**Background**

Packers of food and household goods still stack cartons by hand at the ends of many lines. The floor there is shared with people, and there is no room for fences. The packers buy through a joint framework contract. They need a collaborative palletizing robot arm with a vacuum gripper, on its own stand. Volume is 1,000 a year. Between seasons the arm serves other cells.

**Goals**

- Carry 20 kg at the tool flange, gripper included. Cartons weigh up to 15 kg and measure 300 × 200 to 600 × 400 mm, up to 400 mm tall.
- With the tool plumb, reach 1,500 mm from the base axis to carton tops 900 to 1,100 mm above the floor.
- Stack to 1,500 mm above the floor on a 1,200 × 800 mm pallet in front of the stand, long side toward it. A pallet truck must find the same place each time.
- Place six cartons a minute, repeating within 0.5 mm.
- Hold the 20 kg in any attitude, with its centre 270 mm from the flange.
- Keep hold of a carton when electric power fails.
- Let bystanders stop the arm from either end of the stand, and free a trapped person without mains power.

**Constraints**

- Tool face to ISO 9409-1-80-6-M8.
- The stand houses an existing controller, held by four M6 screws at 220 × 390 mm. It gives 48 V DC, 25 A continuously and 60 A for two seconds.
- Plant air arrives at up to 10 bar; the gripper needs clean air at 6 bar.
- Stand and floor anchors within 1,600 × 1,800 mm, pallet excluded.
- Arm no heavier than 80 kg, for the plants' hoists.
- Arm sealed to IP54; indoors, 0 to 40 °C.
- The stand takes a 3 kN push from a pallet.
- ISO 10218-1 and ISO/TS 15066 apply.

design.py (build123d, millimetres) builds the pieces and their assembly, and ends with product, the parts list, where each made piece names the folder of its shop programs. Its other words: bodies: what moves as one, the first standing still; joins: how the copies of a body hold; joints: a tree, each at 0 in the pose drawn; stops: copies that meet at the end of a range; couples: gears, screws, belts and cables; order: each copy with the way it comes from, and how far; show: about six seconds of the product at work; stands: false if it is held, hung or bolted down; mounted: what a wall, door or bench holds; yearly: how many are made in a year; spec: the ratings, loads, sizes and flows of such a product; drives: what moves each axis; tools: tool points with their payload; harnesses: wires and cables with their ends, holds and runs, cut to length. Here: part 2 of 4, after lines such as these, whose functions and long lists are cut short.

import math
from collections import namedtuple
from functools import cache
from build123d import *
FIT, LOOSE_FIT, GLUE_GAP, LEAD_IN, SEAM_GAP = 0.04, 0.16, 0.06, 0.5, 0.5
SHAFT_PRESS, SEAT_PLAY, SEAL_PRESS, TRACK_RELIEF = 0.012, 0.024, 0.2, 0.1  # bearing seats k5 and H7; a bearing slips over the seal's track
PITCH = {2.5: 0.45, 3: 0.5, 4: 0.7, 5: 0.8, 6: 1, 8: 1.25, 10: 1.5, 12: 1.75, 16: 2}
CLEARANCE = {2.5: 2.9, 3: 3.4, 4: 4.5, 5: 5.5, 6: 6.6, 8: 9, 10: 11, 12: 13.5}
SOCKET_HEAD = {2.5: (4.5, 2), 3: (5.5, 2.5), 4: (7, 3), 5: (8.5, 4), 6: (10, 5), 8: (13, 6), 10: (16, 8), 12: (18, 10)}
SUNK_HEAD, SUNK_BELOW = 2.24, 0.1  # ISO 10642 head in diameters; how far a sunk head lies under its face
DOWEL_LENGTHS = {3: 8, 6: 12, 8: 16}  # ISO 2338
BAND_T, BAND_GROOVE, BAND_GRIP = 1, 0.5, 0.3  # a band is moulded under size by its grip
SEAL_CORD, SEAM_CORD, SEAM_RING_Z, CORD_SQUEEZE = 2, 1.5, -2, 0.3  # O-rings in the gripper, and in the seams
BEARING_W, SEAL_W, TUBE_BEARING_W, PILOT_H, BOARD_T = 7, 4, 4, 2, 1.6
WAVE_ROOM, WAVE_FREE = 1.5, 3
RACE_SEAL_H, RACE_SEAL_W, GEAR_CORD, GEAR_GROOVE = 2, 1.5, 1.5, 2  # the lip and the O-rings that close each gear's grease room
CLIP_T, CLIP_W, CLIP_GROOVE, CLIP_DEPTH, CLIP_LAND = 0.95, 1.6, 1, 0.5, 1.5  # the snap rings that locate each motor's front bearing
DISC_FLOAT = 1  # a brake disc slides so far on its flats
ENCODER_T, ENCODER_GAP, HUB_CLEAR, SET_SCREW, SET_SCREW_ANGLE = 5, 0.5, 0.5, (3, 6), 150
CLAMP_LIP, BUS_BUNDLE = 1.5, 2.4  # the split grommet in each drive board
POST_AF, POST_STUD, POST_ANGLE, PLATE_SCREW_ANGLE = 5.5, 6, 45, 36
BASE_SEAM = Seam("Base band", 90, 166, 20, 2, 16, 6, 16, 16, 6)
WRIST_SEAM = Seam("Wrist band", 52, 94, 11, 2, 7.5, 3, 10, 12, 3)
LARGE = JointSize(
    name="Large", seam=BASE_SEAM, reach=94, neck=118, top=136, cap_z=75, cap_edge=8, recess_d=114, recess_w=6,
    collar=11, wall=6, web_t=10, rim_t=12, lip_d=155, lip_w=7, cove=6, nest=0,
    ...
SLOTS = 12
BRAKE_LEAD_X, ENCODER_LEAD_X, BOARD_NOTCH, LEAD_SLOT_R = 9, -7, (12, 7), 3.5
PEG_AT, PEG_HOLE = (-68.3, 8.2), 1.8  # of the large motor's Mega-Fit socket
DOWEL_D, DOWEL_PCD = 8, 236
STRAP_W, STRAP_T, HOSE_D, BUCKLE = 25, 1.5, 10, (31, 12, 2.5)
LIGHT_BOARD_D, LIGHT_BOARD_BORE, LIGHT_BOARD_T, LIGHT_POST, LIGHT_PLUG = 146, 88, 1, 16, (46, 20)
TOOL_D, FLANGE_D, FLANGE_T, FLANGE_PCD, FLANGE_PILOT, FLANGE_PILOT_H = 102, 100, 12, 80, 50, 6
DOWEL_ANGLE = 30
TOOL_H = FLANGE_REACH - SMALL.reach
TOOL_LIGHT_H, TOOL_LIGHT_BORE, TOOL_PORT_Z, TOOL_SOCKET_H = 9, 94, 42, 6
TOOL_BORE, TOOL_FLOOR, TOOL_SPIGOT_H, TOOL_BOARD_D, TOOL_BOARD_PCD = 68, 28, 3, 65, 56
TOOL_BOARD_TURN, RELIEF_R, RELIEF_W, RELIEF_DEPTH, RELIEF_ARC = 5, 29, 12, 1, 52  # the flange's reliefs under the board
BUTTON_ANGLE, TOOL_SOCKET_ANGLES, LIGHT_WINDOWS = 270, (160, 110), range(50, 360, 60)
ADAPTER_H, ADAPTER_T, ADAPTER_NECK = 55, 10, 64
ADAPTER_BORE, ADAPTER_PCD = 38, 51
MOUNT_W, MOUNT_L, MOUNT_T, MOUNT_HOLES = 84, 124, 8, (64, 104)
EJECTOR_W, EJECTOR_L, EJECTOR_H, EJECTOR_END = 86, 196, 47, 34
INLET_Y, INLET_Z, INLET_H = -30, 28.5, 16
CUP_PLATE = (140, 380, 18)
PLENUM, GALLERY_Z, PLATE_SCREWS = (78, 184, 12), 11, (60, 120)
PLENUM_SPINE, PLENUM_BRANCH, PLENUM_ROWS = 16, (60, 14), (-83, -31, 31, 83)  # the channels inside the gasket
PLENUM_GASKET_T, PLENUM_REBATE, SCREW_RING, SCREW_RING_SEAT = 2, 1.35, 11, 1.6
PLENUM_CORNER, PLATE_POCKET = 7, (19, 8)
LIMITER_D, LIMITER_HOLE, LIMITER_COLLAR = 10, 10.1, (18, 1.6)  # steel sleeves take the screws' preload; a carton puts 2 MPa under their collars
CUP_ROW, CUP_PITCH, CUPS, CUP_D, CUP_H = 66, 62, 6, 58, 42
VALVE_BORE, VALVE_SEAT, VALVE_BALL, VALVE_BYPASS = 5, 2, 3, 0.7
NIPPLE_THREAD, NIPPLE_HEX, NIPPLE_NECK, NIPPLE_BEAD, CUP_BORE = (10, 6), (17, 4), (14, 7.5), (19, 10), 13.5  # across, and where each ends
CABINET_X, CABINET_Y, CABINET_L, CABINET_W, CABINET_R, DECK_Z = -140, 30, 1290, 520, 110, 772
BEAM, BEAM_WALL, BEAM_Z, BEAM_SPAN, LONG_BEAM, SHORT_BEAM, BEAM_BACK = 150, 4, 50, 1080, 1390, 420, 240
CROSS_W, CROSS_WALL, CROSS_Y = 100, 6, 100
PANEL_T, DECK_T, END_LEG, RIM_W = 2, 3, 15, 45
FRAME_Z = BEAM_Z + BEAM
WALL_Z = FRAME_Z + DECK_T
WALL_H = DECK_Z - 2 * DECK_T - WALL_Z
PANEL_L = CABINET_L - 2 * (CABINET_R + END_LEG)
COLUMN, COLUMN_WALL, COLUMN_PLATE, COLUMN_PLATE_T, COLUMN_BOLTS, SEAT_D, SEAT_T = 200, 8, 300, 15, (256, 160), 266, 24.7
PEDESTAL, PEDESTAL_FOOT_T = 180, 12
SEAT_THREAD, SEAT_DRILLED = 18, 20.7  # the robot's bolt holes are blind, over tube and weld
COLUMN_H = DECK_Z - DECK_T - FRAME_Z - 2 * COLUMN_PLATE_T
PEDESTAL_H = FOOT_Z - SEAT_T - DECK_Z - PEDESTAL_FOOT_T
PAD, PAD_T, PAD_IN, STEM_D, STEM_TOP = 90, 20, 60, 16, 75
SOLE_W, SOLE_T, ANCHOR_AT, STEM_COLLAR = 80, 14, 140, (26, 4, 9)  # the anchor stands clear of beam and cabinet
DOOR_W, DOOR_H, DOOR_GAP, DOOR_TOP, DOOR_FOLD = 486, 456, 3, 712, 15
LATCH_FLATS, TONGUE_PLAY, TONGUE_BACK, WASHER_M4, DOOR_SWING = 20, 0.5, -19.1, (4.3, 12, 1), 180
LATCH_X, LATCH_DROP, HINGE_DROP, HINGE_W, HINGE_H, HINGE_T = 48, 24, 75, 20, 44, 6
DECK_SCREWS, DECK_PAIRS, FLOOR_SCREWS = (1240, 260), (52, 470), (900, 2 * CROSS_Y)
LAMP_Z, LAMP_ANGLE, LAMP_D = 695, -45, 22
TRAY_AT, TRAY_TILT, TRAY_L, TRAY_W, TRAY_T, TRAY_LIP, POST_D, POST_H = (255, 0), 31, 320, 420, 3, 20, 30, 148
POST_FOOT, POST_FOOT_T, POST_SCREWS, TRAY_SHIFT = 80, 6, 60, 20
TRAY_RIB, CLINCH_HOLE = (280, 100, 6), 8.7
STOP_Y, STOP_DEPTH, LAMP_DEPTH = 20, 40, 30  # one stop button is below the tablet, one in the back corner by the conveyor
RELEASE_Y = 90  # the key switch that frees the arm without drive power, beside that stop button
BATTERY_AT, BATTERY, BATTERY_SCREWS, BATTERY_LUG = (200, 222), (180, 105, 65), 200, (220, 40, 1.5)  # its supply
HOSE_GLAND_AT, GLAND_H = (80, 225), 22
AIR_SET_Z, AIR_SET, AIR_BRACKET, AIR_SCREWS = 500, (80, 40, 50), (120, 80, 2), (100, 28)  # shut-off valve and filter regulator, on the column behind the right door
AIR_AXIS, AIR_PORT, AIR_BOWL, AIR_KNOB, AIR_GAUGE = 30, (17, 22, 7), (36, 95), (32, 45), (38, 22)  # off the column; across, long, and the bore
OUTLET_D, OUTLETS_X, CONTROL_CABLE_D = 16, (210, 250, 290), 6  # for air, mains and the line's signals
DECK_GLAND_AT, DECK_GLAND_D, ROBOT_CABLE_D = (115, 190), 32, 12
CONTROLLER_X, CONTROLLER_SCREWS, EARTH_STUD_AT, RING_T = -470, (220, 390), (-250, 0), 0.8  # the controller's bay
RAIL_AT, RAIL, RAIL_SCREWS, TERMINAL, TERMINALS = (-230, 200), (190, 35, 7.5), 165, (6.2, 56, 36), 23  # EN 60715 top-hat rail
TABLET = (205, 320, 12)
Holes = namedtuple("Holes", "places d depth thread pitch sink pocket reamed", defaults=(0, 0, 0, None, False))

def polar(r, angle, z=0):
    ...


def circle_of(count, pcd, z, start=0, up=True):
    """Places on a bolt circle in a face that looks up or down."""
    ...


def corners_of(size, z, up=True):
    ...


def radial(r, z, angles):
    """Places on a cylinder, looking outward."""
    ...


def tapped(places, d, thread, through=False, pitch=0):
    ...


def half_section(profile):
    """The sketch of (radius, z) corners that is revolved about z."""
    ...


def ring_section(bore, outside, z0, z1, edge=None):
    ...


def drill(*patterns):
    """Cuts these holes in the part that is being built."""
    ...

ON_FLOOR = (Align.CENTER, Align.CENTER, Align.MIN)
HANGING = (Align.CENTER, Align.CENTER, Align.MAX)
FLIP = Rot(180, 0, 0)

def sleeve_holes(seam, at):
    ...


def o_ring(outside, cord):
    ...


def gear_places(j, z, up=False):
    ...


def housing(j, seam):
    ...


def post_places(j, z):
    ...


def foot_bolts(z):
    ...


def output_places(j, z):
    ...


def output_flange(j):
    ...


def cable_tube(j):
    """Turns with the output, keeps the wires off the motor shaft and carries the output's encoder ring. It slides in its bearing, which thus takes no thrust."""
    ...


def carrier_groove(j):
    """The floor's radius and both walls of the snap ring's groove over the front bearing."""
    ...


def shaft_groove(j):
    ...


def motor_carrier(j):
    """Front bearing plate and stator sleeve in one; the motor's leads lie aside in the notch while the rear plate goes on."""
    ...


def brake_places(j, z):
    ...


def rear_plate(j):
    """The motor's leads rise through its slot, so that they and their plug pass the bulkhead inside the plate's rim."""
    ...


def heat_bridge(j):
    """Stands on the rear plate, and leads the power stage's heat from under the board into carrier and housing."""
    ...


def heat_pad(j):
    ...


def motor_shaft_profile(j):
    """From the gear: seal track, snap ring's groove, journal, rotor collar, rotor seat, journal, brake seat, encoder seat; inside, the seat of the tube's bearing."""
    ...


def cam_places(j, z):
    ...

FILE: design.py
def motor_shaft_holes(j):
    return [tapped(cam_places(j, j.shaft0), j.cam_screw[0], j.cam_screw[1] - j.cam_web + 1.5)]


def motor_shaft(j):
    with BuildPart() as shaft:
        revolve(half_section(motor_shaft_profile(j)), Axis.Z)
        with Locations([(0, side * (j.flats / 2 + 5), j.disc0 - DISC_FLOAT) for side in (1, -1)]):
            Box(j.shaft_d, 10, 30, align=ON_FLOOR, mode=Mode.SUBTRACT)
        drill(*motor_shaft_holes(j))
    return shaft.part


def drive_board(j):
    with BuildPart() as board:
        with BuildSketch() as outline:
            Circle(j.board_d / 2)
            with Locations((ENCODER_LEAD_X, -j.board_d / 2)):
                RectangleRounded(BOARD_NOTCH[0], 2 * BOARD_NOTCH[1], 2, mode=Mode.SUBTRACT)
            Circle(j.board_bore / 2, mode=Mode.SUBTRACT)
        extrude(outline.sketch, BOARD_T)
        drill(Holes(post_places(j, BOARD_T), 3.2, BOARD_T))
        if j is LARGE:
            drill(Holes([Pos(*PEG_AT, BOARD_T)], PEG_HOLE, BOARD_T))
    return board.part


def make_light_board():
    with BuildPart() as board:
        revolve(ring_section(LIGHT_BOARD_BORE, LIGHT_BOARD_D, 0, LIGHT_BOARD_T), Axis.Z)
        drill(Holes(post_places(LARGE, LIGHT_BOARD_T), 3.2, LIGHT_BOARD_T))
    return board.part


# ======== Bought parts inside a joint
def raceway(j, r):
    """The V in which the crossed rollers run, from the output face inward."""
    z, half = j.gear0 + (j.race_w + 1) / 2, (j.nose_d - j.race_d) / 4
    return [(r, z - half), (r + half, z), (r, z + half)]


def face_groove(bore, face, way):
    """For an O-ring of this bore that is squeezed against the face at this height; the groove lies above it or below."""
    middle = bore + GEAR_CORD
    return ring_section(middle - GEAR_GROOVE, middle + GEAR_GROOVE, *sorted((face, face + way * (GEAR_CORD - CORD_SQUEEZE))))


def gear_o_ring(bore):
    return o_ring(bore + 2 * GEAR_CORD, GEAR_CORD)


def race_seal(j):
    """Sits in the outer race's mouth; its lip runs on the inner race."""
    r, out, w = (j.race_d - SEAL_PRESS) / 2, (j.race_d + SEAL_PRESS) / 2 + RACE_SEAL_H, RACE_SEAL_W
    with BuildPart() as seal:
        revolve(half_section([(r, w - 0.5), (r + 0.8, 0), (out, 0), (out, w, 0.2), (out - 0.8, w), (out - 0.8, 0.5), (r + 1, 0.5), (r + 0.3, w - 0.2), (r, w - 0.2)]), Axis.Z)
    return seal.part


def outer_race_holes(j):
    return [tapped(gear_places(j, j.spline0, up=True), j.gear_screw[0], j.lug_t, through=True)]


def outer_race(j):
    r, room, end = j.race_d / 2 + 0.02, j.cup_d / 2 + 2, j.gear0 + j.race_w + 0.5
    with BuildPart() as race:
        revolve(half_section([(r, j.gear0 + 1), (j.nose_d / 2, j.gear0 + 1, LEAD_IN), (j.nose_d / 2, j.lug0), (j.gear_d / 2, j.lug0, LEAD_IN),
                              (j.gear_d / 2, j.spline0), (room, j.spline0), (room, end), (r, end), *raceway(j, r)[::-1]]), Axis.Z)
        revolve(ring_section(0, j.race_d + 2 * RACE_SEAL_H, j.gear0, j.gear0 + 1 + RACE_SEAL_W), Axis.Z, mode=Mode.SUBTRACT)
        drill(*outer_race_holes(j))
    return race.part


def inner_race_holes(j):
    return [tapped(output_places(j, j.gear0), j.output_screw[0], j.hub_t, through=True)]


def inner_race(j):
    r, hollow, end = j.race_d / 2 - 0.02, j.cup_d + 2, j.gear0 + j.race_w
    with BuildPart() as race:
        revolve(half_section([(j.output_pilot / 2, j.gear0, 0.8), (r, j.gear0, LEAD_IN), *raceway(j, r), (r, end), (j.output_pilot / 2, end)]), Axis.Z)
        revolve(ring_section(0, hollow, j.cup0, j.spline0), Axis.Z, mode=Mode.SUBTRACT)
        revolve(face_groove(j.race_ring, j.gear0, 1), Axis.Z, mode=Mode.SUBTRACT)
        drill(*inner_race_holes(j))
    return race.part


def flexspline(j):
    r, boss, bore = j.cup_d / 2, round(0.31 * j.cup_d), j.tube_d / 2 + 2
    with BuildPart() as cup:
        revolve(half_section([(bore, j.cup0), (boss, j.cup0), (boss, j.cup0 + 1.5), (r - 0.4, j.cup0 + 1.5, 0.4), (r - 0.4, j.spline0), (r, j.spline0),
                              (r, j.gear1 - 1), (r - 1, j.gear1 - 1), (r - 1, j.cup0 + 2.2), (boss, j.cup0 + 2.2), (boss, j.cup0 + 4), (bore, j.cup0 + 4)]), Axis.Z)
    return cup.part


def circular_spline(j):
    bore, pilot = j.cup_d / 2 + 0.1, (j.gear_pilot - FIT) / 2
    with BuildPart() as spline:
        revolve(half_section([(bore, j.spline0), (j.gear_d / 2, j.spline0), (j.gear_d / 2, j.gear1, LEAD_IN), (pilot, j.gear1),
                              (pilot, j.seal0 - 0.3, LEAD_IN), (bore, j.seal0 - 0.3)]), Axis.Z)
        revolve(face_groove(j.spline_ring, j.seal0, -1), Axis.Z, mode=Mode.SUBTRACT)
        drill(Holes(gear_places(j, j.spline0), CLEARANCE[j.gear_screw[0]], j.spline_w))
    return spline.part


def wave_generator(j):
    """The oval cam with its thin ball bearing, drawn round"""
    r, hub, web, back = j.cup_d / 2 - 1.05, j.track_d / 2, j.shaft0 - j.cam_web, j.gear1 - 1
    ball = j.spline_w / 3
    with BuildPart() as cam:
        revolve(half_section([(j.shaft_bore / 2, web), (hub + 2, web), (hub + 2, j.spline0), (r, j.spline0, LEAD_IN), (r, back), (r - 1, back), (r - 1, back - 1),
                              (r - 1 - ball, back - 1), (r - 1 - ball, back), (hub + FIT / 2, back), (hub + FIT / 2, j.shaft0), (j.shaft_bore / 2, j.shaft0)]), Axis.Z)
        drill(Holes(cam_places(j, web), CLEARANCE[j.cam_screw[0]], j.cam_web))
    return cam.part


def stator(j):
    """Lamination stack with twelve tooth coils."""
    inside, outside = j.rotor_d / 2 + 2, j.stator_d / 2 - 2
    with BuildPart() as stack:
        revolve(ring_section(j.rotor_d + 1, j.stator_d - GLUE_GAP, j.stack0, j.stack1, 0.4), Axis.Z)
        with BuildSketch(Plane.YZ.offset(inside)) as coil:
            with Locations((0, (j.stator0 + j.stator1) / 2)):
                RectangleRounded(inside / 2, j.stator_len, inside / 5)
        winding = extrude(coil.sketch, outside - inside, mode=Mode.PRIVATE)
        with PolarLocations(0, SLOTS):
            add(winding)
    return stack.part


def rotor(j):
    bore, r = j.shaft_d / 2 + 1.5, j.rotor_d / 2
    with BuildPart() as magnets:
        revolve(half_section([(bore, j.stack0, LEAD_IN), (r, j.stack0), (r, j.stack1), (bore, j.stack1)]), Axis.Z)
        with Locations((0, 0, j.stack0)), PolarLocations(r, SLOTS + 2):
            Box(3, 1, j.stack1 - j.stack0, align=ON_FLOOR, mode=Mode.SUBTRACT)
    return magnets.part


def bearing_parting(bore, outside):
    return bore + 0.32 * (outside - bore)


def ball_track(bore, outside, width, play=0):
    with BuildSketch(Plane.XZ, mode=Mode.PRIVATE) as track:
        with Locations(((bore + outside) / 4, width / 2)):
            Circle((outside - bore) / 8 + play)
    return track.sketch


def bearing_inner(bore, outside, width):
    r, out = bore / 2, bearing_parting(bore, outside) / 2
    with BuildPart() as ring:
        revolve(half_section([(r, 0, 0.3), (out, 0), (out, width), (r, width, 0.3)]), Axis.Z)
        revolve(ball_track(bore, outside, width, 0.05), Axis.Z, mode=Mode.SUBTRACT)
    return ring.part


def bearing_outer(bore, outside, width):
    """With its seals and its row of balls, which is drawn as one ring"""
    with BuildPart() as ring:
        revolve(ring_section(bearing_parting(bore, outside) + 0.1, outside, 0, width, 0.3), Axis.Z)
        revolve(ball_track(bore, outside, width), Axis.Z)
    return ring.part


def shaft_seal(j):
    r, out = (j.track_d - SEAL_PRESS) / 2, (j.seal_d + SEAL_PRESS) / 2
    with BuildPart() as seal:
        revolve(half_section([(r, 0.5), (r + 0.8, 0.5), (r + 1.4, SEAL_W - 1), (out - 1, SEAL_W - 1), (out - 1, 0), (out, 0), (out, SEAL_W, 0.3),
                              (r + 0.8, SEAL_W), (r, 1.2)]), Axis.Z)
    return seal.part


def wave_washer(j):
    """Three waves, drawn as fitted."""
    rise = (WAVE_ROOM - j.wave_t) / 2
    rims = [Edge.make_spline([polar(d / 2, angle, rise + polar(rise, 3 * angle).X) for angle in range(0, 360, 15)], periodic=True, parameters=list(range(25)))
            for d in (j.seal_d, j.bearing_d - 1)]
    with BuildPart() as washer:
        add(Solid.extrude(Face.make_surface_from_curves(*rims), (0, 0, j.wave_t)))
    return washer.part


def clamp_bores(j):
    """Where the power wires and the bus wires pass the board's grommet: x and size."""
    return {"power": (j.power_bundle / 2 + 0.5, j.power_bundle), "bus": (-BUS_BUNDLE, BUS_BUNDLE)}


def wire_grommet(j):
    """Slit, and pressed into the board round the threaded wires. It grips them clear of the tube's mouth, so that no twist reaches the plugs."""
    r, top = j.board_bore / 2, BOARD_T + CLAMP_LIP
    with BuildPart() as grommet:
        revolve(half_section([(0, -CLAMP_LIP), (r, -CLAMP_LIP), (r + 1, 0), (r, 0), (r, BOARD_T), (r + 1, BOARD_T), (r + 1, top, LEAD_IN), (0, top)]), Axis.Z)
        drill(*(Holes([Pos(x, 0, top)], size, top + CLAMP_LIP) for x, size in clamp_bores(j).values()))
    return grommet.part


def post_scallops(j, z, depth):
    return Holes(post_places(j, z), POST_AF + 4, depth)


def brake(j):
    """Coil yoke, sprung armature and end plate; the disc runs between the last two."""
    r, bore, pilot, room = j.brake_d / 2, j.shaft_d / 2 + 1, (j.seal_d - FIT) / 2, j.brake_d / 2 - 7.5
    with BuildPart() as yoke:
        revolve(half_section([(bore, j.plate1 - 1.5), (pilot, j.plate1 - 1.5, 0.3), (pilot, j.plate1), (r, j.plate1), (r, j.disc0 - 0.1), (r - 1, j.disc0 - 0.1),
                              (r - 1, j.brake1 - 2.9), (r, j.brake1 - 2.9), (r, j.brake1), (bore, j.brake1), (bore, j.brake1 - 2.9), (room, j.brake1 - 2.9),
                              (room, j.disc0 - 0.1), (bore, j.disc0 - 0.1)]), Axis.Z)
        drill(Holes(brake_places(j, j.brake1), CLEARANCE[j.brake_screw[0]], j.brake_len), post_scallops(j, j.brake1, j.brake_len))
    return yoke.part


def brake_disc(j):
    with BuildPart() as disc:
        revolve(ring_section(0, j.brake_d - 16, j.disc0, j.brake1 - 3), Axis.Z)
        with BuildSketch(Plane.XY.offset(j.disc0)):
            Circle(j.brake_seat / 2)
            Rectangle(j.shaft_d, j.flats + GLUE_GAP, mode=Mode.INTERSECT)
        extrude(amount=j.brake_len, mode=Mode.SUBTRACT)
    return disc.part


def ring_seats(j):
    """The size of each encoder ring's seat, and the height of its set screw."""
    return {"motor encoder ring": (j.ring_seat - FIT, j.ring0 + ENCODER_T / 2), "output encoder ring": (j.tube_outside, j.ring1 + ENCODER_T / 2)}


def ring_holes(j, ring):
    seat, z = ring_seats(j)[ring]
    return [tapped(radial(j.encoder_d / 2, z, [SET_SCREW_ANGLE]), SET_SCREW[0], (j.encoder_d - seat) / 2 + 0.5, through=True)]


def motor_encoder_ring(j):
    bore, r = j.ring_seat / 2, j.encoder_d / 2
    with BuildPart() as ring:
        revolve(half_section([(bore, j.ring0, 0.3), (r, j.ring0), (r, j.ring0 + ENCODER_T), (bore, j.ring0 + ENCODER_T)]), Axis.Z)
        drill(*ring_holes(j, "motor encoder ring"))
    return ring.part


def output_encoder_ring(j):
    """A shim on the reader sets its gap while the set screw is locked. Its hub stays clear of the tube's bearing, which moves with the motor shaft's end play."""
    bore, hub, r, tip = j.tube_d / 2, j.tube_d / 2 + 0.9, j.encoder_d / 2, j.ring0 + HUB_CLEAR
    with BuildPart() as ring:
        revolve(half_section([(bore, tip, 0.3), (hub, tip), (hub, j.ring1), (r, j.ring1), (r, j.tube1), (bore, j.tube1)]), Axis.Z)
        drill(*ring_holes(j, "output encoder ring"))
    return ring.part


def encoder_reader(j):
    """Reads one ring with each face; stands on four legs over the brake."""
    top = j.reader0 + BOARD_T
    with BuildPart() as reader:
        revolve(ring_section(j.tube_bearing_d + 2, j.brake_d, j.reader0, top), Axis.Z)
        with Locations(brake_places(j, j.brake1)):
            Cylinder(3.5, j.reader0 - j.brake1, align=ON_FLOOR)
        drill(Holes(brake_places(j, top), CLEARANCE[j.brake_screw[0]], top - j.brake1), post_scallops(j, top, BOARD_T))
    return reader.part


def output_seal(j):
    """Pressed into the housing's mouth up to its shoulder; a dust lip and a main lip run on the flange's track."""
    r, out, w = (j.lip_d - SEAL_PRESS) / 2, (j.lip_seat_d + SEAL_PRESS) / 2, j.lip_w
    with BuildPart() as seal:
        revolve(half_section([(r, 0.2), (r + 2, 0), (out, 0), (out, w, 0.2), (out - 1.2, w), (out - 1.2, 1.2), (r + 2.2, 1.2), (r + 0.8, w - 1.2),
                              (r, w - 1.2), (r, w - 1.6), (r + 1.2, 1), (r, 0.5)]), Axis.Z)
    return seal.part


def snap_ring(bore):
    with BuildPart() as ring:
        revolve(ring_section(bore, bore + 2 * CLIP_W, 0, CLIP_T), Axis.Z, 340)
    return ring.part


def shaft_ring(j):
    return snap_ring(2 * shaft_groove(j)[0])


def bore_ring(j):
    return snap_ring(2 * (carrier_groove(j)[0] - CLIP_W))


# ======== Tool end
def tool_housing_profile():
    r, seat, bore, light = TOOL_D / 2, TOOL_LIGHT_BORE / 2 - 0.1, WRIST_SEAM.bore / 2, FLANGE_T + TOOL_LIGHT_H
    groove, land, ledge = WRIST_SEAM.r - BAND_GROOVE, TOOL_H - WRIST_SEAM.land, TOOL_H - WRIST_SEAM.depth
    under = land - WRIST_SEAM.band
    return [(TOOL_BORE / 2, FLANGE_T, LEAD_IN), (seat, FLANGE_T, LEAD_IN), (seat, light), (r, light, 0.3), (r, under - 4), (WRIST_SEAM.r, under - 2),
            (WRIST_SEAM.r, under), (groove, under), (groove, land), (WRIST_SEAM.r, land), (WRIST_SEAM.r, TOOL_H, 0.3), (bore, TOOL_H, LEAD_IN),
            (bore, ledge), (bore - 2, ledge), (bore - 2, TOOL_FLOOR), (TOOL_BORE / 2, TOOL_FLOOR, LEAD_IN)]


def flange_screws(z):
    return circle_of(6, FLANGE_PCD, z, DOWEL_ANGLE, up=False)[1:]


def tool_housing_holes():
    """Flange screws, windows for the light, the two sockets and the button, the seam, and the dowel that clocks the flange."""
    windows = radial(TOOL_LIGHT_BORE / 2, FLANGE_T + 5, LIGHT_WINDOWS)
    return [tapped(flange_screws(FLANGE_T), 5, 11), Holes(windows, 6, 14),
            tapped(radial(TOOL_D / 2, TOOL_PORT_Z, (*TOOL_SOCKET_ANGLES, BUTTON_ANGLE)), 12, 7, through=True, pitch=1),
            *sleeve_holes(WRIST_SEAM, Pos(0, 0, TOOL_H)), Holes(tool_dowel(FLANGE_T, False), DOWEL_D, 13, reamed=True)]


def make_tool_housing():
    with BuildPart() as case:
        revolve(half_section(tool_housing_profile()), Axis.Z)
        drill(*tool_housing_holes())
    return case.part


def tool_light_profile():
    """Stands clear of the flange, which is clamped on metal."""
    bore, r, low, high = TOOL_LIGHT_BORE / 2, TOOL_D / 2, FLANGE_T + 0.2, FLANGE_T + TOOL_LIGHT_H
    return [(bore, low, LEAD_IN), (r, low, LEAD_IN), (r, high, LEAD_IN), (bore, high, LEAD_IN)]


def make_tool_light_ring():
    with BuildPart() as ring:
        revolve(half_section(tool_light_profile()), Axis.Z)
    return ring.part


def tool_flange_profile():
    r, spigot, top = FLANGE_D / 2, (TOOL_BORE - FIT) / 2, FLANGE_T + TOOL_SPIGOT_H
    return [(0, FLANGE_PILOT_H), (FLANGE_PILOT / 2, FLANGE_PILOT_H), (FLANGE_PILOT / 2, 0, LEAD_IN), (r, 0, 1), (r, FLANGE_T, 0.3), (spigot, FLANGE_T),
            (spigot, top, LEAD_IN), (TOOL_BOARD_PCD / 2 - 3, top, 0.3), (TOOL_BOARD_PCD / 2 - 3, FLANGE_T - 1), (0, FLANGE_T - 1)]


def tool_bolts(z):
    return circle_of(6, FLANGE_PCD, z, up=False)


def tool_dowel(z, up):
    return circle_of(1, FLANGE_PCD, z, DOWEL_ANGLE, up)


def tool_board_screws(z):
    return circle_of(4, TOOL_BOARD_PCD, z, TOOL_BOARD_TURN)


def tool_reliefs():
    """Their centre lines. The board lies on the four lands between them, so that no track or via touches the earthed flange."""
    return [Edge.make_circle(RELIEF_R, start_angle=middle - RELIEF_ARC / 2, end_angle=middle + RELIEF_ARC / 2) for middle in range(TOOL_BOARD_TURN + 45, 360, 90)]


def tool_flange_holes():
    return [tapped(tool_bolts(0), 8, FLANGE_T, through=True), Holes(tool_dowel(0, False), DOWEL_D, FLANGE_T, reamed=True),
            Holes(flange_screws(0), CLEARANCE[5], FLANGE_T, pocket=(9.5, 5.5)), tapped(tool_board_screws(FLANGE_T + TOOL_SPIGOT_H), 3, 8)]


def make_tool_flange():
    with BuildPart() as flange:
        revolve(half_section(tool_flange_profile()), Axis.Z)
        with BuildSketch(Plane.XY.offset(FLANGE_T + TOOL_SPIGOT_H)):
            for arc in tool_reliefs():
                SlotArc(arc, RELIEF_W)
        extrude(amount=-RELIEF_DEPTH, mode=Mode.SUBTRACT)
        drill(*tool_flange_holes())
    return flange.part


def make_tool_board():
    with BuildPart() as board:
        Cylinder(TOOL_BOARD_D / 2, BOARD_T, align=ON_FLOOR)
        drill(Holes(tool_board_screws(BOARD_T), 3.2, BOARD_T))
    return board.part


def panel_part(thread, inside, collar, nose, height, hollow=0):
    """A socket, button, lamp or gland that is screwed into a wall: the thread lies below z = 0."""
    with BuildPart() as part:
        revolve(half_section([(0, -inside), (thread / 2, -inside, LEAD_IN), (thread / 2, 0), (collar / 2, 0), (collar / 2, 2, 0.4),
                              (nose / 2, 2), (nose / 2, height, min(nose / 10, (height - 2) / 2)), (0, height)]), Axis.Z)
        if hollow:
            drill(Holes([Pos(0, 0, height)], *hollow))
    return part.part


# ======== Fasteners
@cache
def cap_screw(d, length):
    """ISO 4762"""
    head, key = SOCKET_HEAD[d]
    with BuildPart() as screw:
        revolve(half_section([(0, -length), (d / 2, -length, min(0.12 * d, 0.6)), (d / 2, 0), (head / 2, 0), (head / 2, d, d / 10), (0, d)]), Axis.Z)
        with BuildSketch(Plane.XY.offset(d)):
            RegularPolygon(key / 2, 6, major_radius=False)
        extrude(amount=-0.55 * d, mode=Mode.SUBTRACT)
    return screw.part


@cache
def sunk_screw(d, length, head_d):
    head = head_d / 2
    with BuildPart() as screw:
        revolve(half_section([(0, -length), (d / 2, -length, d / 10), (d / 2, d / 2 - head), (head, 0), (0, 0)]), Axis.Z)
        with BuildSketch():
            RegularPolygon(d / 3, 6, major_radius=False)
        extrude(amount=-0.44 * d, mode=Mode.SUBTRACT)
    return screw.part


def make_set_screw():
    """ISO 4026"""
    d, length = SET_SCREW
    with BuildPart() as screw:
        revolve(half_section([(0, -length), (d / 2, -length, 0.12 * d), (d / 2, 0), (0, 0)]), Axis.Z)
        with BuildSketch():
            RegularPolygon(d / 4, 6, major_radius=False)
        extrude(amount=-0.78 * d, mode=Mode.SUBTRACT)
    return screw.part


def post_hole(length):
    return Holes([Pos(0, 0, length)], 3, min(7, length - 1.5), min(7, length - 1.5), PITCH[3])


def post(length):
    """M3 hexagon spacer, stud below and tapped above."""
    with BuildPart() as spacer:
        with BuildSketch():
            RegularPolygon(POST_AF / 2, 6, major_radius=False)
        extrude(amount=length)
        Cylinder(1.5, POST_STUD, align=HANGING)
        drill(post_hole(length))
    return spacer.part


def nut(d, across, height):
    with BuildPart() as hexagon:
        with BuildSketch():
            RegularPolygon(across / 2, 6, major_radius=False)
            Circle(d / 2, mode=Mode.SUBTRACT)
        extrude(amount=height)
    return hexagon.part


def make_washer():
    """ISO 7093; it covers the square hole in a lock's tongue."""
    with BuildPart() as washer:
        revolve(ring_section(*WASHER_M4[:2], 0, WASHER_M4[2]), Axis.Z)
    return washer.part


def dowel_pin(d):
    with BuildPart() as pin:
        revolve(ring_section(0, d, 0, DOWEL_LENGTHS[d], d / 10), Axis.Z)
    return pin.part


# ======== Gripper; z = 0 is the tool flange's face
def gripper_adapter_profile():
    bore, neck, r, pilot = ADAPTER_BORE / 2, ADAPTER_NECK / 2, FLANGE_D / 2, (FLANGE_PILOT - FIT) / 2
    return [(bore, -ADAPTER_H, LEAD_IN), (neck, -ADAPTER_H, LEAD_IN), (neck, -ADAPTER_T), (r, -ADAPTER_T, 1), (r, 0, LEAD_IN), (pilot, 0),
            (pilot, FLANGE_PILOT_H - 1, LEAD_IN), (bore, FLANGE_PILOT_H - 1, LEAD_IN)]


def adapter_screws(z):
    return circle_of(4, ADAPTER_PCD, z, 45, up=False)


def gripper_adapter_holes():
    return [tapped(adapter_screws(-ADAPTER_H), 6, 14), Holes(circle_of(6, FLANGE_PCD, 0), CLEARANCE[8], ADAPTER_T),
            Holes(tool_dowel(0, True), DOWEL_D, ADAPTER_T, reamed=True)]


def make_gripper_adapter():
    with BuildPart() as adapter:
        revolve(half_section(gripper_adapter_profile()), Axis.Z)
        drill(*gripper_adapter_holes())
    return adapter.part


def plate(length, width, thickness, corner, *holes):
    with BuildPart() as sheet:
        with BuildSketch():
            RectangleRounded(length, width, corner) if corner else Rectangle(length, width)
        extrude(amount=thickness)
        drill(*holes)
    return sheet.part


def gripper_mount_holes():
    return [Holes(adapter_screws(0), CLEARANCE[6], MOUNT_T, sink=SUNK_HEAD * 6 + 2 * SUNK_BELOW), Holes(corners_of(MOUNT_HOLES, MOUNT_T), CLEARANCE[6], MOUNT_T)]


def make_gripper_mount():
    return plate(MOUNT_W, MOUNT_L, MOUNT_T, 8, *gripper_mount_holes())


def ejector_holes():
    return [tapped(corners_of(MOUNT_HOLES, EJECTOR_H), 6, 14), tapped(corners_of(PLATE_SCREWS, 0, up=False), 6, 14)]


def make_ejector():
    """Nozzle block: air comes in at its side, draws through the port underneath and leaves by the silencer."""
    with BuildPart() as block:
        Box(EJECTOR_W, EJECTOR_L, EJECTOR_H, align=ON_FLOOR)
        chamfer(block.edges().filter_by(Axis.Y).group_by(Axis.Z)[-1], 3)
        drill(Holes([Pos(0, EJECTOR_L / 2, INLET_Z) * Rot(-90, 0, 0)], 18, EJECTOR_L - 10),
              Holes([Pos(0, PLENUM[1] / 2 - 11, 0) * FLIP], 16, INLET_Z),
              Holes([Pos(-EJECTOR_W / 2, INLET_Y, INLET_Z) * Rot(0, -90, 0)], 7, EJECTOR_W / 2), *ejector_holes())
        with BuildSketch(Plane.YZ.offset(-EJECTOR_W / 2)):
            with Locations((INLET_Y, INLET_Z)):
                RegularPolygon(9, 6)
                Circle(3.5, mode=Mode.SUBTRACT)
        extrude(amount=-INLET_H)
    return block.part


def make_ejector_valve():
    """Supply valve, blow-off valve and vacuum switch, with its lamp."""
    with BuildPart() as valve:
        Box(EJECTOR_W, EJECTOR_END, EJECTOR_H, align=ON_FLOOR)
        fillet(valve.edges().filter_by(Axis.Y), 3)
        with Locations(Pos(-10, -EJECTOR_END / 2, EJECTOR_H / 2) * Rot(90, 0, 0)):
            Cylinder(5, 2, align=ON_FLOOR)
    return valve.part


def make_ejector_silencer():
    with BuildPart() as silencer:
        Box(EJECTOR_W, EJECTOR_END, EJECTOR_H, align=ON_FLOOR)
        fillet(silencer.edges().filter_by(Axis.Y), 3)
        with BuildSketch(Plane.XZ):
            with Locations((0, EJECTOR_H / 2)), GridLocations(8, 0, 7, 1):
                SlotOverall(28, 3, rotation=90)
        extrude(amount=EJECTOR_END, both=True, mode=Mode.SUBTRACT)
    return silencer.part


def cup_places():
    return [Pos(side * CUP_ROW / 2, (k - (CUPS - 1) / 2) * CUP_PITCH, 0) * FLIP for side in (1, -1) for k in range(CUPS)]


def gallery_places(end):
    return [Pos(side * CUP_ROW / 2, end * CUP_PLATE[1] / 2, GALLERY_Z) * Rot(-90 * end, 0, 0) for side in (1, -1)]


def cup_plate_holes():
    """Cup threads, the limiters' holes, the seats of their O-rings, and the plugged galleries that join the outer cups to the plenum."""
    reach = CUP_PLATE[1] / 2 - PLENUM_ROWS[-1] - 1
    return [Holes(cup_places(), 10, GALLERY_Z, 8.5, 1), Holes(corners_of(PLATE_SCREWS, 0, up=False), LIMITER_HOLE, CUP_PLATE[2], pocket=PLATE_POCKET),
            Holes(corners_of(PLATE_SCREWS, CUP_PLATE[2]), LIMITER_HOLE, 3, pocket=(SCREW_RING + 2 * SEAL_CORD, SCREW_RING_SEAT)),
            *(Holes(gallery_places(end), 10, reach, 10, 1) for end in (1, -1))]


def frame_outline(outside, inside):
    with BuildSketch(mode=Mode.PRIVATE) as outline:
        RectangleRounded(*outside, PLENUM_CORNER)
        RectangleRounded(*inside, PLENUM_CORNER, mode=Mode.SUBTRACT)
    return outline.sketch


def make_cup_plate():
    with BuildPart() as manifold:
        Box(*CUP_PLATE, align=ON_FLOOR)
        with BuildSketch(Plane.XY.offset(CUP_PLATE[2])):
            Rectangle(PLENUM_SPINE, 2 * PLENUM_ROWS[-1])
            with Locations([(0, y) for y in PLENUM_ROWS]):
                SlotCenterToCenter(*PLENUM_BRANCH)
        extrude(amount=-PLENUM[2], mode=Mode.SUBTRACT)
        extrude(Pos(0, 0, CUP_PLATE[2]) * frame_outline((EJECTOR_W, EJECTOR_L), PLENUM[:2]), -PLENUM_REBATE, mode=Mode.SUBTRACT)
        drill(*cup_plate_holes())
    return manifold.part


def make_plenum_gasket():
    with BuildPart() as gasket:
        extrude(frame_outline((EJECTOR_W, EJECTOR_L), PLENUM[:2]), PLENUM_GASKET_T)
    return gasket.part


def make_compression_limiter():
    """As long as the plate is thick over its pocket, so that the screw clamps steel on the ejector."""
    collar, t = LIMITER_COLLAR
    with BuildPart() as sleeve:
        revolve(ring_section(CLEARANCE[6], LIMITER_D, -t, CUP_PLATE[2] - PLATE_POCKET[1], 0.2), Axis.Z)
        revolve(ring_section(CLEARANCE[6], collar, -t, 0), Axis.Z)
    return sleeve.part


def make_suction_cup():
    """Bellows with two and a half folds, stretched over the bead of its valve; the lip is at z = CUP_H."""
    r, fold, top, floor = CUP_D / 2, (CUP_H - 6) / 5, NIPPLE_HEX[1], NIPPLE_NECK[1]
    outside = [(r - 11 * (1 - k % 2), 6 + k * fold) for k in range(6)]
    inside = [(x - 3, z) for x, z in outside[:0:-1]]
    with BuildPart() as cup:
        revolve(half_section([(CUP_BORE / 2, top), (9, top), *outside, *inside, (r - 14, floor), (CUP_BORE / 2, floor)]), Axis.Z)
    return cup.part


def make_cup_valve():
    """A cup's M10 x 1 nipple, with a seat toward the plenum. The ball lies open on its cage, with which it is drawn as one"""
    (thread, length), (across, collar), (neck, floor), (bead, tip), room = NIPPLE_THREAD, NIPPLE_HEX, NIPPLE_NECK, NIPPLE_BEAD, VALVE_BORE / 2
    with BuildPart() as valve:
        revolve(half_section([(VALVE_SEAT / 2, -length), (thread / 2, -length, LEAD_IN), (thread / 2, 0), (neck / 2, 0), (neck / 2, floor), (bead / 2, floor),
                              (bead / 2, floor + LEAD_IN), (neck / 2 - 1, tip), (room, tip), (room, 2.5 - length), (VALVE_SEAT / 2, 1 - length)]), Axis.Z)
        add(nut(thread, across, collar))
        drill(Holes([Pos(VALVE_SEAT / 2 + 0.6, 0, -length) * FLIP], VALVE_BYPASS, 3))
        with Locations((0, 0, collar)):
            Box(VALVE_BORE + 1, 1, 1.2, align=HANGING)
        with Locations((0, 0, collar - 1 - VALVE_BALL / 2)):
            Sphere(VALVE_BALL / 2)
    return valve.part


def make_gallery_plug():
    with BuildPart() as plug:
        revolve(ring_section(0, 10, -8, 0, LEAD_IN), Axis.Z)
        with BuildSketch():
            RegularPolygon(2.5, 6, major_radius=False)
        extrude(amount=-4, mode=Mode.SUBTRACT)
    return plug.part


# ======== Stand
def box_tube(width, height, wall, length, *holes):
    with BuildPart() as tube:
        with BuildSketch():
            RectangleRounded(width, height, 2 * wall)
            RectangleRounded(width - 2 * wall, height - 2 * wall, wall, mode=Mode.SUBTRACT)
        extrude(amount=length)
        drill(*holes)
    return tube.part


def beam_vent(length, wall=BEAM_WALL):
    return Holes([Pos(0, -BEAM / 2, length / 2) * Rot(90, 0, 0)], 8, wall)


def feet_along(length):
    return sorted({PAD_IN, SHORT_BEAM - PAD_IN, length - PAD_IN})


def side_beam_holes(length):
    """The vent, and room for the feet's stems."""
    return [beam_vent(length), Holes([Pos(0, -BEAM / 2, z) * Rot(90, 0, 0) for z in feet_along(length)], STEM_D + 4, BEAM_WALL)]


def make_pallet_beam():
    """The frame's left side, which runs on as the pallet's guide."""
    return box_tube(BEAM, BEAM, BEAM_WALL, LONG_BEAM, *side_beam_holes(LONG_BEAM))


def make_side_beam():
    return box_tube(BEAM, BEAM, BEAM_WALL, SHORT_BEAM, *side_beam_holes(SHORT_BEAM))

def cross_beam_holes():
    middle = (BEAM_SPAN - BEAM) / 2
    places = [Pos(0, BEAM / 2, middle + side * FLOOR_SCREWS[0] / 2) * Rot(-90, 0, 0) for side in (1, -1)]
    return [tapped(places, 6, CROSS_WALL, through=True), beam_vent(2 * middle, CROSS_WALL)]


def make_cross_beam():
    return box_tube(CROSS_W, BEAM, CROSS_WALL, BEAM_SPAN - BEAM, *cross_beam_holes())


def make_beam_cap():
    return plate(BEAM - BEAM_WALL, BEAM - BEAM_WALL, DECK_T, 6)


def foot_pad_holes():
    return [tapped([Pos(0, 0, PAD_T)], STEM_D, PAD_T, through=True)]


def make_foot_pad():
    return plate(PAD, PAD, PAD_T, 8, *foot_pad_holes())


def make_levelling_foot():
    """The spindle, whose collar turns captive in the sole"""
    r, (collar, low, high) = STEM_D / 2, STEM_COLLAR
    with BuildPart() as spindle:
        revolve(half_section([(0, low), (collar / 2, low), (collar / 2, high), (r, high), (r, STEM_TOP, 1), (0, STEM_TOP)]), Axis.Z)
        with BuildSketch(Plane.XY.offset(SOLE_T + 0.5)):
            RegularPolygon(12, 6, major_radius=False)
        extrude(amount=5)
    return spindle.part


def make_foot_sole():
    """Stays on its floor anchor while the spindle is turned"""
    collar, low, high = STEM_COLLAR
    with BuildPart() as sole:
        with BuildSketch():
            Circle(SOLE_W / 2)
            with Locations((ANCHOR_AT / 2, 0)):
                RectangleRounded(ANCHOR_AT + SOLE_W / 2 + 10, SOLE_W - 10, 20)
        extrude(amount=SOLE_T)
        revolve(ring_section(0, collar + 0.2, low, high + 0.1), Axis.Z, mode=Mode.SUBTRACT)
        drill(Holes([Pos(0, 0, SOLE_T)], STEM_D + 0.2, SOLE_T - high), Holes([Pos(ANCHOR_AT, 0, SOLE_T)], CLEARANCE[12], SOLE_T))
    return sole.part


def make_earth_stud():
    with BuildPart() as stud:
        revolve(half_section([(0, 0), (3, 0), (3, 16, 0.6), (0, 16)]), Axis.Z)
    return stud.part


def make_clinch_nut():
    with BuildPart() as bush:
        revolve(half_section([(3, -0.9), (CLINCH_HOLE / 2, -0.9), (CLINCH_HOLE / 2, 0), (5.5, 0), (5.5, 4), (3, 4)]), Axis.Z)
    return bush.part


def air_set_place():
    """On the column's front face, with y up."""
    return Pos(0, -COLUMN / 2, AIR_SET_Z - FRAME_Z - COLUMN_PLATE_T) * Rot(90, 0, 0)


def air_set_screws(z):
    return [Pos(side * AIR_SCREWS[0] / 2, AIR_SCREWS[1], z) for side in (1, -1)]


def column_holes():
    return [tapped([air_set_place() * place for place in air_set_screws(0)], 6, COLUMN_WALL, through=True)]


def make_column():
    return box_tube(COLUMN, COLUMN, COLUMN_WALL, COLUMN_H, *column_holes())


def column_bolts(z):
    return corners_of(COLUMN_BOLTS, z) + corners_of(COLUMN_BOLTS[::-1], z)


def column_plate_holes():
    return [tapped(column_bolts(COLUMN_PLATE_T), 12, COLUMN_PLATE_T, through=True), Holes([Pos(0, 0, COLUMN_PLATE_T)], 80, COLUMN_PLATE_T)]


def make_column_plate():
    return plate(COLUMN_PLATE, COLUMN_PLATE, COLUMN_PLATE_T, 15, *column_plate_holes())


def make_pedestal_foot():
    t = PEDESTAL_FOOT_T
    return plate(COLUMN_PLATE, COLUMN_PLATE, t, 15, Holes(column_bolts(t), CLEARANCE[12], t), Holes([Pos(0, 0, t)], 80, t))


def make_pedestal_tube():
    return box_tube(PEDESTAL, PEDESTAL, COLUMN_WALL, PEDESTAL_H)


def pedestal_seat_holes():
    return [Holes(foot_bolts(SEAT_T), 12, SEAT_DRILLED, SEAT_THREAD, PITCH[12]), Holes(circle_of(2, DOWEL_PCD, SEAT_T), DOWEL_D, SEAT_T, reamed=True)]


def make_pedestal_seat():
    """From 25 mm plate, ground flat and drilled after welding."""
    with BuildPart() as seat:
        Cylinder(SEAT_D / 2, SEAT_T, align=ON_FLOOR)
        drill(*pedestal_seat_holes())
    return seat.part


TO_AXIS = Pos(-CABINET_X, -CABINET_Y, 0)  # from the cabinet's middle to J1's axis


def floor_screws(z):
    return [Pos(0, -CABINET_Y, 0) * place for place in corners_of(FLOOR_SCREWS, z)]


def rail_screws(z):
    return circle_of(2, RAIL_SCREWS, z)


def battery_screws(z):
    return circle_of(2, BATTERY_SCREWS, z)


def cabinet_floor_holes():
    """For the clinch nuts that take controller, terminal rail and battery, and for the earth stud."""
    nuts = [TO_AXIS * Pos(CONTROLLER_X, CABINET_Y, 0) * place for place in corners_of(CONTROLLER_SCREWS, DECK_T)]
    nuts += [TO_AXIS * Pos(*at, 0) * place for at, places in ((RAIL_AT, rail_screws), (BATTERY_AT, battery_screws)) for place in places(DECK_T)]
    return [Holes(nuts, CLINCH_HOLE, DECK_T), Holes([TO_AXIS * Pos(*EARTH_STUD_AT, DECK_T)], 6, DECK_T)]


def make_cabinet_floor():
    with BuildPart() as floor:
        add(plate(CABINET_L, CABINET_W, DECK_T, CABINET_R, Holes(floor_screws(DECK_T), CLEARANCE[6], DECK_T),
                  Holes([TO_AXIS * Pos(x, 0, DECK_T) for x in OUTLETS_X], OUTLET_D + 0.4, DECK_T), *cabinet_floor_holes()))
        add(TO_AXIS * plate(COLUMN_PLATE + 20, COLUMN_PLATE + 20, DECK_T, 15), mode=Mode.SUBTRACT)
    return floor.part


def make_terminal_rail():
    (length, width, height), (pitch, across, tall) = RAIL, TERMINAL
    with BuildPart() as rail:
        Box(length, width - 8, height, align=ON_FLOOR)
        with Locations((0, 0, height)):
            Box(length, width, 1, align=HANGING)
            Box(length, width - 10, height - 1, align=HANGING, mode=Mode.SUBTRACT)
            Box(TERMINALS * pitch, across, tall, align=ON_FLOOR)
        with Locations((0, 0, height + tall)), GridLocations(pitch, across / 2, TERMINALS, 2):
            Cylinder(2.5, 2, align=HANGING, mode=Mode.SUBTRACT)
        drill(Holes(rail_screws(1), CLEARANCE[6], 1))
    return rail.part


def make_buffer_battery():
    with BuildPart() as module:
        add(plate(*BATTERY_LUG, 5, Holes(battery_screws(BATTERY_LUG[2]), CLEARANCE[6], BATTERY_LUG[2])))
        add(plate(*BATTERY, 3))
    return module.part


def air_port(side):
    """The mouth of the inlet on the right, or of the outlet on the left, looking outward."""
    return Pos(side * (AIR_SET[0] / 2 + AIR_PORT[1]), 0, AIR_AXIS) * Rot(0, 90 * side, 0)


def make_air_service_unit():
    """The air passes the shut-off valve, whose knob takes a padlock, and then the filter regulator with its bowl and gauge."""
    (length, height, depth), (port_d, port_l, bore) = AIR_SET, AIR_PORT
    with BuildPart() as unit:
        add(plate(*AIR_BRACKET, 5, Holes(air_set_screws(AIR_BRACKET[2]), CLEARANCE[6], AIR_BRACKET[2])))
        add(plate(length, height, depth, 3))
        with Locations(Pos(-length / 4, -height / 2, AIR_AXIS) * Rot(90, 0, 0)):
            Cylinder(AIR_BOWL[0] / 2, AIR_BOWL[1], align=ON_FLOOR)
        with Locations([Pos(side * length / 4, height / 2, AIR_AXIS) * Rot(-90, 0, 0) for side in (1, -1)]):
            Cylinder(AIR_KNOB[0] / 2, AIR_KNOB[1], align=ON_FLOOR)
        with Locations((-length / 4, 0, depth)):
            Cylinder(AIR_GAUGE[0] / 2, AIR_GAUGE[1], align=ON_FLOOR)
        with Locations(air_port(1), air_port(-1)):
            Cylinder(port_d / 2, port_l, align=HANGING)
        drill(Holes([air_port(1)], bore, length + 2 * port_l))
    return unit.part


def make_grommet():
    r, bore = OUTLET_D / 2 + 0.2, HOSE_D / 2 + 0.5
    with BuildPart() as grommet:
        revolve(half_section([(bore, -2), (r + 3, -2, 1), (r + 3, 0), (r, 0), (r, DECK_T), (r + 3, DECK_T), (r + 3, DECK_T + 2, 1), (bore, DECK_T + 2)]), Axis.Z)
    return grommet.part


def deck_screws(z):
    """Three along each end, and a pair before and behind the pedestal."""
    middles = [Pos(side * DECK_SCREWS[0] / 2, 0, z) for side in (1, -1)]
    return [*corners_of(DECK_SCREWS, z), *middles, *(Pos(-CABINET_X, 0, 0) * place for place in corners_of(DECK_PAIRS, z))]


def cabinet_rim_holes():
    return [Holes(deck_screws(DECK_T), CLINCH_HOLE, DECK_T)]


def make_cabinet_rim():
    with BuildPart() as rim:
        add(plate(CABINET_L, CABINET_W, DECK_T, CABINET_R, *cabinet_rim_holes()))
        add(plate(CABINET_L - 2 * RIM_W, CABINET_W - 2 * RIM_W, DECK_T, CABINET_R - RIM_W), mode=Mode.SUBTRACT)
    return rim.part


def post_screws(z):
    return corners_of((POST_SCREWS, POST_SCREWS), z)


def deck_holes():
    return [Holes([TO_AXIS * Pos(*TRAY_AT, 0) * place for place in post_screws(DECK_T)], CLINCH_HOLE, DECK_T),
            Holes(deck_screws(DECK_T), CLEARANCE[6], DECK_T), Holes([TO_AXIS * place for place in column_bolts(DECK_T)], CLEARANCE[12] + 2, DECK_T),
            Holes([TO_AXIS * Pos(*HOSE_GLAND_AT, DECK_T)], LAMP_D + 0.5, DECK_T), Holes([TO_AXIS * Pos(*DECK_GLAND_AT, DECK_T)], DECK_GLAND_D + 0.5, DECK_T)]


def make_deck():
    return plate(CABINET_L, CABINET_W, DECK_T, CABINET_R, *deck_holes())


def lamp_place():
    """On the front corner of the right end, or the back corner of the left one, from the middle of that end's lower edge."""
    return Pos(-CABINET_R, CABINET_R - CABINET_W / 2, 0) * radial(CABINET_R, LAMP_Z - WALL_Z, [LAMP_ANGLE])[0]


def cabinet_end(*holes):
    """An end wall with both its rolled corners; its outside is x = 0."""
    with BuildPart() as end:
        with BuildSketch():
            with Locations((-CABINET_L / 2, 0)):
                RectangleRounded(CABINET_L, CABINET_W, CABINET_R)
                RectangleRounded(CABINET_L - 2 * PANEL_T, CABINET_W - 2 * PANEL_T, CABINET_R - PANEL_T, mode=Mode.SUBTRACT)
            Rectangle(2 * (CABINET_R + END_LEG), 2 * CABINET_W, mode=Mode.INTERSECT)
        extrude(amount=WALL_H)
        drill(*holes)
    return end.part


def right_end_holes():
    """For the lamp, the stop button and the brake release."""
    return Holes([lamp_place(), *(Pos(0, y, LAMP_Z - WALL_Z) * Rot(0, 90, 0) for y in (STOP_Y, RELEASE_Y))], LAMP_D + 0.5, 2 * PANEL_T)


def left_end_holes():
    """For the conveyor side's stop button"""
    return Holes([lamp_place()], LAMP_D + 0.5, 2 * PANEL_T)


def make_cabinet_back():
    """With vent slots for the controller"""
    with BuildPart() as back:
        with BuildSketch():
            Rectangle(PANEL_L, WALL_H)
            with GridLocations(640, 20, 2, 8):
                SlotOverall(160, 8, mode=Mode.SUBTRACT)
        extrude(amount=PANEL_T)
    return back.part


DOOR_Z = DOOR_TOP - DOOR_H / 2
HINGE_X = DOOR_W + DOOR_GAP


def hinge_screws(x, y):
    """The screws of the two hinge leaves on a panel that is seen from outside, put in from behind."""
    return [Pos(x, y + end * (DOOR_H / 2 - HINGE_DROP) + side * 12, 0) * FLIP for end in (1, -1) for side in (1, -1)]


def make_cabinet_front():
    rise = DOOR_Z - WALL_Z - WALL_H / 2
    with BuildPart() as front:
        with BuildSketch():
            Rectangle(PANEL_L, WALL_H)
            with Locations((0, rise)):
                RectangleRounded(2 * DOOR_W + 3 * DOOR_GAP, DOOR_H + 2 * DOOR_GAP, 2, mode=Mode.SUBTRACT)
        extrude(amount=PANEL_T)
        drill(*(Holes(hinge_screws(side * (HINGE_X + HINGE_W - 6), rise), CLEARANCE[4], PANEL_T) for side in (1, -1)))
    return front.part


def latch_spot(side):
    """Side is 1 for the door that hangs on its right edge, -1 for the left one."""
    return side * (LATCH_X - HINGE_X / 2), DOOR_H / 2 - LATCH_DROP


def door_cutouts(side):
    """The lock's hole, whose flats keep its barrel from turning, and the hinges' holes."""
    with BuildSketch(mode=Mode.PRIVATE) as cutouts:
        with Locations(latch_spot(side)):
            Circle(LAMP_D / 2 + 0.25)
            Rectangle(LATCH_FLATS + 0.3, 2 * LAMP_D, mode=Mode.INTERSECT)
        with Locations([place.position for place in hinge_screws(side * (HINGE_X / 2 - HINGE_W + 6), 0)]):
            Circle(CLEARANCE[4] / 2)
    return cutouts.sketch


def door(side):
    """Flat, with its free edge folded inward."""
    with BuildPart() as leaf:
        with BuildSketch(Plane.XZ) as section:
            free = -side * DOOR_W / 2
            Polygon((-free, 0), (-free, PANEL_T), (free, PANEL_T), (free, PANEL_T - DOOR_FOLD), (free + side * PANEL_T, PANEL_T - DOOR_FOLD),
                    (free + side * PANEL_T, 0), align=None)
            fillet(section.vertices().sort_by_distance((free, PANEL_T))[0], 2 * PANEL_T)
            fillet(section.vertices().sort_by_distance((free + side * PANEL_T, 0))[0], PANEL_T)
        extrude(amount=DOOR_H / 2, both=True)
        extrude(door_cutouts(side), PANEL_T, mode=Mode.SUBTRACT)
    return leaf.part


def make_door_stop():
    return plate(120, 36, PANEL_T, 2)


def hinge_holes(side):
    return [Holes([Pos(side * (HINGE_W - 6), y, 0) * FLIP for y in (12, -12)], 4, 5.5, 5.5, PITCH[4])]


def hinge_leaf(side):
    """The leaf on the frame (side 1) has the pin and both outer knuckles; the pin lies along y."""
    along = Pos(0, 0, HINGE_T) * Rot(90, 0, 0)
    with BuildPart() as leaf:
        with Locations((side * (HINGE_W + 2) / 2, 0, 0)):
            Box(HINGE_W - 2, HINGE_H, HINGE_T, align=ON_FLOOR)
        with Locations(along):
            Cylinder(5, HINGE_H)
        if side > 0:
            with Locations(along):
                Cylinder(5.3, HINGE_H / 2 + 0.2, mode=Mode.SUBTRACT)
                Cylinder(2.45, HINGE_H)
        else:
            with Locations(along * Pos(0, 0, HINGE_H / 2), along * Pos(0, 0, -HINGE_H / 2)):
                Cylinder(5.3, HINGE_H / 2, mode=Mode.SUBTRACT)
            with Locations(along):
                Cylinder(2.5, HINGE_H, mode=Mode.SUBTRACT)
        drill(*hinge_holes(side))
    return leaf.part


def make_latch_body():
    with BuildPart() as barrel:
        add(panel_part(LAMP_D, 16, 28, 26, 5, (10.1, 21)))
        with GridLocations(LATCH_FLATS + 4, 0, 2, 1):
            Box(4, LAMP_D, 16, align=HANGING, mode=Mode.SUBTRACT)
    return barrel.part


def latch_spindle_holes():
    return [tapped([Pos(0, 0, -19) * FLIP], 4, 9.5)]


def make_latch_spindle():
    with BuildPart() as spindle:
        revolve(half_section([(0, -16.1), (5, -16.1), (5, 5.05), (9, 5.05), (9, 8, 1), (0, 8)]), Axis.Z)
        with Locations((0, 0, -19)):
            Box(7, 7, 3, align=ON_FLOOR)
        with Locations((0, 0, 8)):
            Box(2, 12, 4, mode=Mode.SUBTRACT)
        drill(*latch_spindle_holes())
    return spindle.part


def make_latch_tongue():
    """Cranked forward, so that it bears behind the rail over the door."""
    face = -PANEL_T - TONGUE_PLAY
    with BuildPart() as tongue:
        with BuildSketch(Plane.YZ):
            Polygon((-9, TONGUE_BACK), (20, TONGUE_BACK), (27, face - 3), (40, face - 3), (40, face), (25, face), (18, -16.1), (-9, -16.1), align=None)
        extrude(amount=9, both=True)
        with Locations((0, 0, TONGUE_BACK)):
            Box(7.05, 7.05, 8, mode=Mode.SUBTRACT)
    return tongue.part


def make_tray_foot():
    return plate(POST_FOOT, POST_FOOT, POST_FOOT_T, 8, Holes(post_screws(POST_FOOT_T), CLEARANCE[6], POST_FOOT_T), Holes([Pos(0, 0, POST_FOOT_T)], 12, POST_FOOT_T))


def make_tray_post():
    with BuildPart() as tube:
        revolve(ring_section(POST_D - 4, POST_D, 0, POST_H + POST_D), Axis.Z)
        split(bisect_by=Plane(Pos(0, 0, POST_H) * Rot(0, TRAY_TILT, 0)), keep=Keep.BOTTOM)
    return tube.part


def make_tray_rib():
    return plate(*TRAY_RIB, 8)


def make_tray():
    """The teach tablet's rest, with a lip along its low edge."""
    with BuildPart() as tray:
        with BuildSketch(Plane.XZ) as section:
            low = TRAY_L / 2
            Polygon((-low, 0), (low, 0), (low, TRAY_LIP), (low - TRAY_T, TRAY_LIP), (low - TRAY_T, TRAY_T), (-low, TRAY_T), align=None)
            fillet(section.vertices().sort_by_distance((low, 0))[0], 2 * TRAY_T)
            fillet(section.vertices().sort_by_distance((low - TRAY_T, TRAY_T))[0], TRAY_T)
        extrude(amount=TRAY_W / 2, both=True)
    return tray.part


def make_tablet():
    with BuildPart() as tablet:
        add(plate(*TABLET, 14))
        fillet(tablet.edges().filter_by(Axis.Z, reverse=True), 3)
    return tablet.part


def make_stop_button():
    with BuildPart() as button:
        add(panel_part(LAMP_D, STOP_DEPTH, 30, 22, 12))
        revolve(half_section([(0, 12), (20, 12), (20, 24, 5), (0, 24)]), Axis.Z)
    return button.part


# ======== Each size of a family is a piece of its own
def make_cabinet_right_end():
    return cabinet_end(right_end_holes())


def make_cabinet_left_end():
    return cabinet_end(left_end_holes())


def make_cable_gland():
    return panel_part(OUTLET_D, 10, 21, 19, GLAND_H, (CONTROL_CABLE_D, 32))


def make_gland_nut():
    return nut(OUTLET_D, 22, 5)


def make_deck_gland():
    return panel_part(DECK_GLAND_D, 12, 40, 36, GLAND_H, (ROBOT_CABLE_D, 34))


def make_deck_gland_nut():
    return nut(DECK_GLAND_D, 40, 6)


def make_earth_nut():
    return nut(6, 10, 5.2)


def make_foot_nut():
    return nut(STEM_D, 24, 8)


def make_left_door():
    return door(-1)


def make_hinge_frame_leaf():
    return hinge_leaf(1)


def make_hinge_door_leaf():
    return hinge_leaf(-1)


def make_panel_nut():
    return nut(LAMP_D, 27, 4)


def make_right_door():
    return door(1)


def make_corner_lamp():
    return panel_part(LAMP_D, LAMP_DEPTH, 30, 27, 14)


def make_release_switch():
    return panel_part(LAMP_D, STOP_DEPTH, 30, 24, 14, (8, 2))


def make_hose_gland():
    return panel_part(LAMP_D, 10, 28, 22, GLAND_H, (7, 32))


def make_base_socket():
    return panel_part(20, 12, 26, 23, 20, (17, 14))


def make_base_housing():
    return housing(LARGE, BASE_SEAM)


def make_large_motor_carrier():
    return motor_carrier(LARGE)


def make_large_stator():
    return stator(LARGE)


def make_large_rear_plate():
    return rear_plate(LARGE)


def make_large_brake():
    return brake(LARGE)


def make_large_encoder_reader():
    return encoder_reader(LARGE)


def make_large_circular_spline():
    return circular_spline(LARGE)


def make_large_outer_race():
    return outer_race(LARGE)


def make_large_race_seal():
    return race_seal(LARGE)


def make_large_spline_o_ring():
    return gear_o_ring(LARGE.spline_ring)


def make_large_race_o_ring():
    return gear_o_ring(LARGE.race_ring)


def make_large_motor_shaft():
    return motor_shaft(LARGE)


def make_large_rotor():
    return rotor(LARGE)


def make_large_wave_generator():
    return wave_generator(LARGE)


def make_large_brake_disc():
    return brake_disc(LARGE)


def make_large_motor_encoder_ring():
    return motor_encoder_ring(LARGE)


def make_large_inner_race():
    return inner_race(LARGE)


def make_large_flexspline():
    return flexspline(LARGE)


def make_large_output_flange():
    return output_flange(LARGE)


def make_large_cable_tube():
    return cable_tube(LARGE)


def make_large_output_encoder_ring():
    return output_encoder_ring(LARGE)


def make_large_shaft_seal():
    return shaft_seal(LARGE)


def make_large_wave_washer():
    return wave_washer(LARGE)


def make_large_drive_board():
    return drive_board(LARGE)


def make_large_shaft_ring():
    return shaft_ring(LARGE)


def make_large_bore_ring():
    return bore_ring(LARGE)


def make_large_output_seal():
    return output_seal(LARGE)


def make_large_tube_bearing_inner():
    return bearing_inner(LARGE.tube_d, LARGE.tube_bearing_d, TUBE_BEARING_W)


def make_large_tube_bearing_outer():
    return bearing_outer(LARGE.tube_d, LARGE.tube_bearing_d, TUBE_BEARING_W)


def make_large_wire_grommet():
    return wire_grommet(LARGE)


def make_large_heat_bridge():
    return heat_bridge(LARGE)


def make_large_heat_pad():
    return heat_pad(LARGE)


def make_large_bearing_inner():
    return bearing_inner(LARGE.shaft_d, LARGE.bearing_d, BEARING_W)


def make_large_bearing_outer():
    return bearing_outer(LARGE.shaft_d, LARGE.bearing_d, BEARING_W)
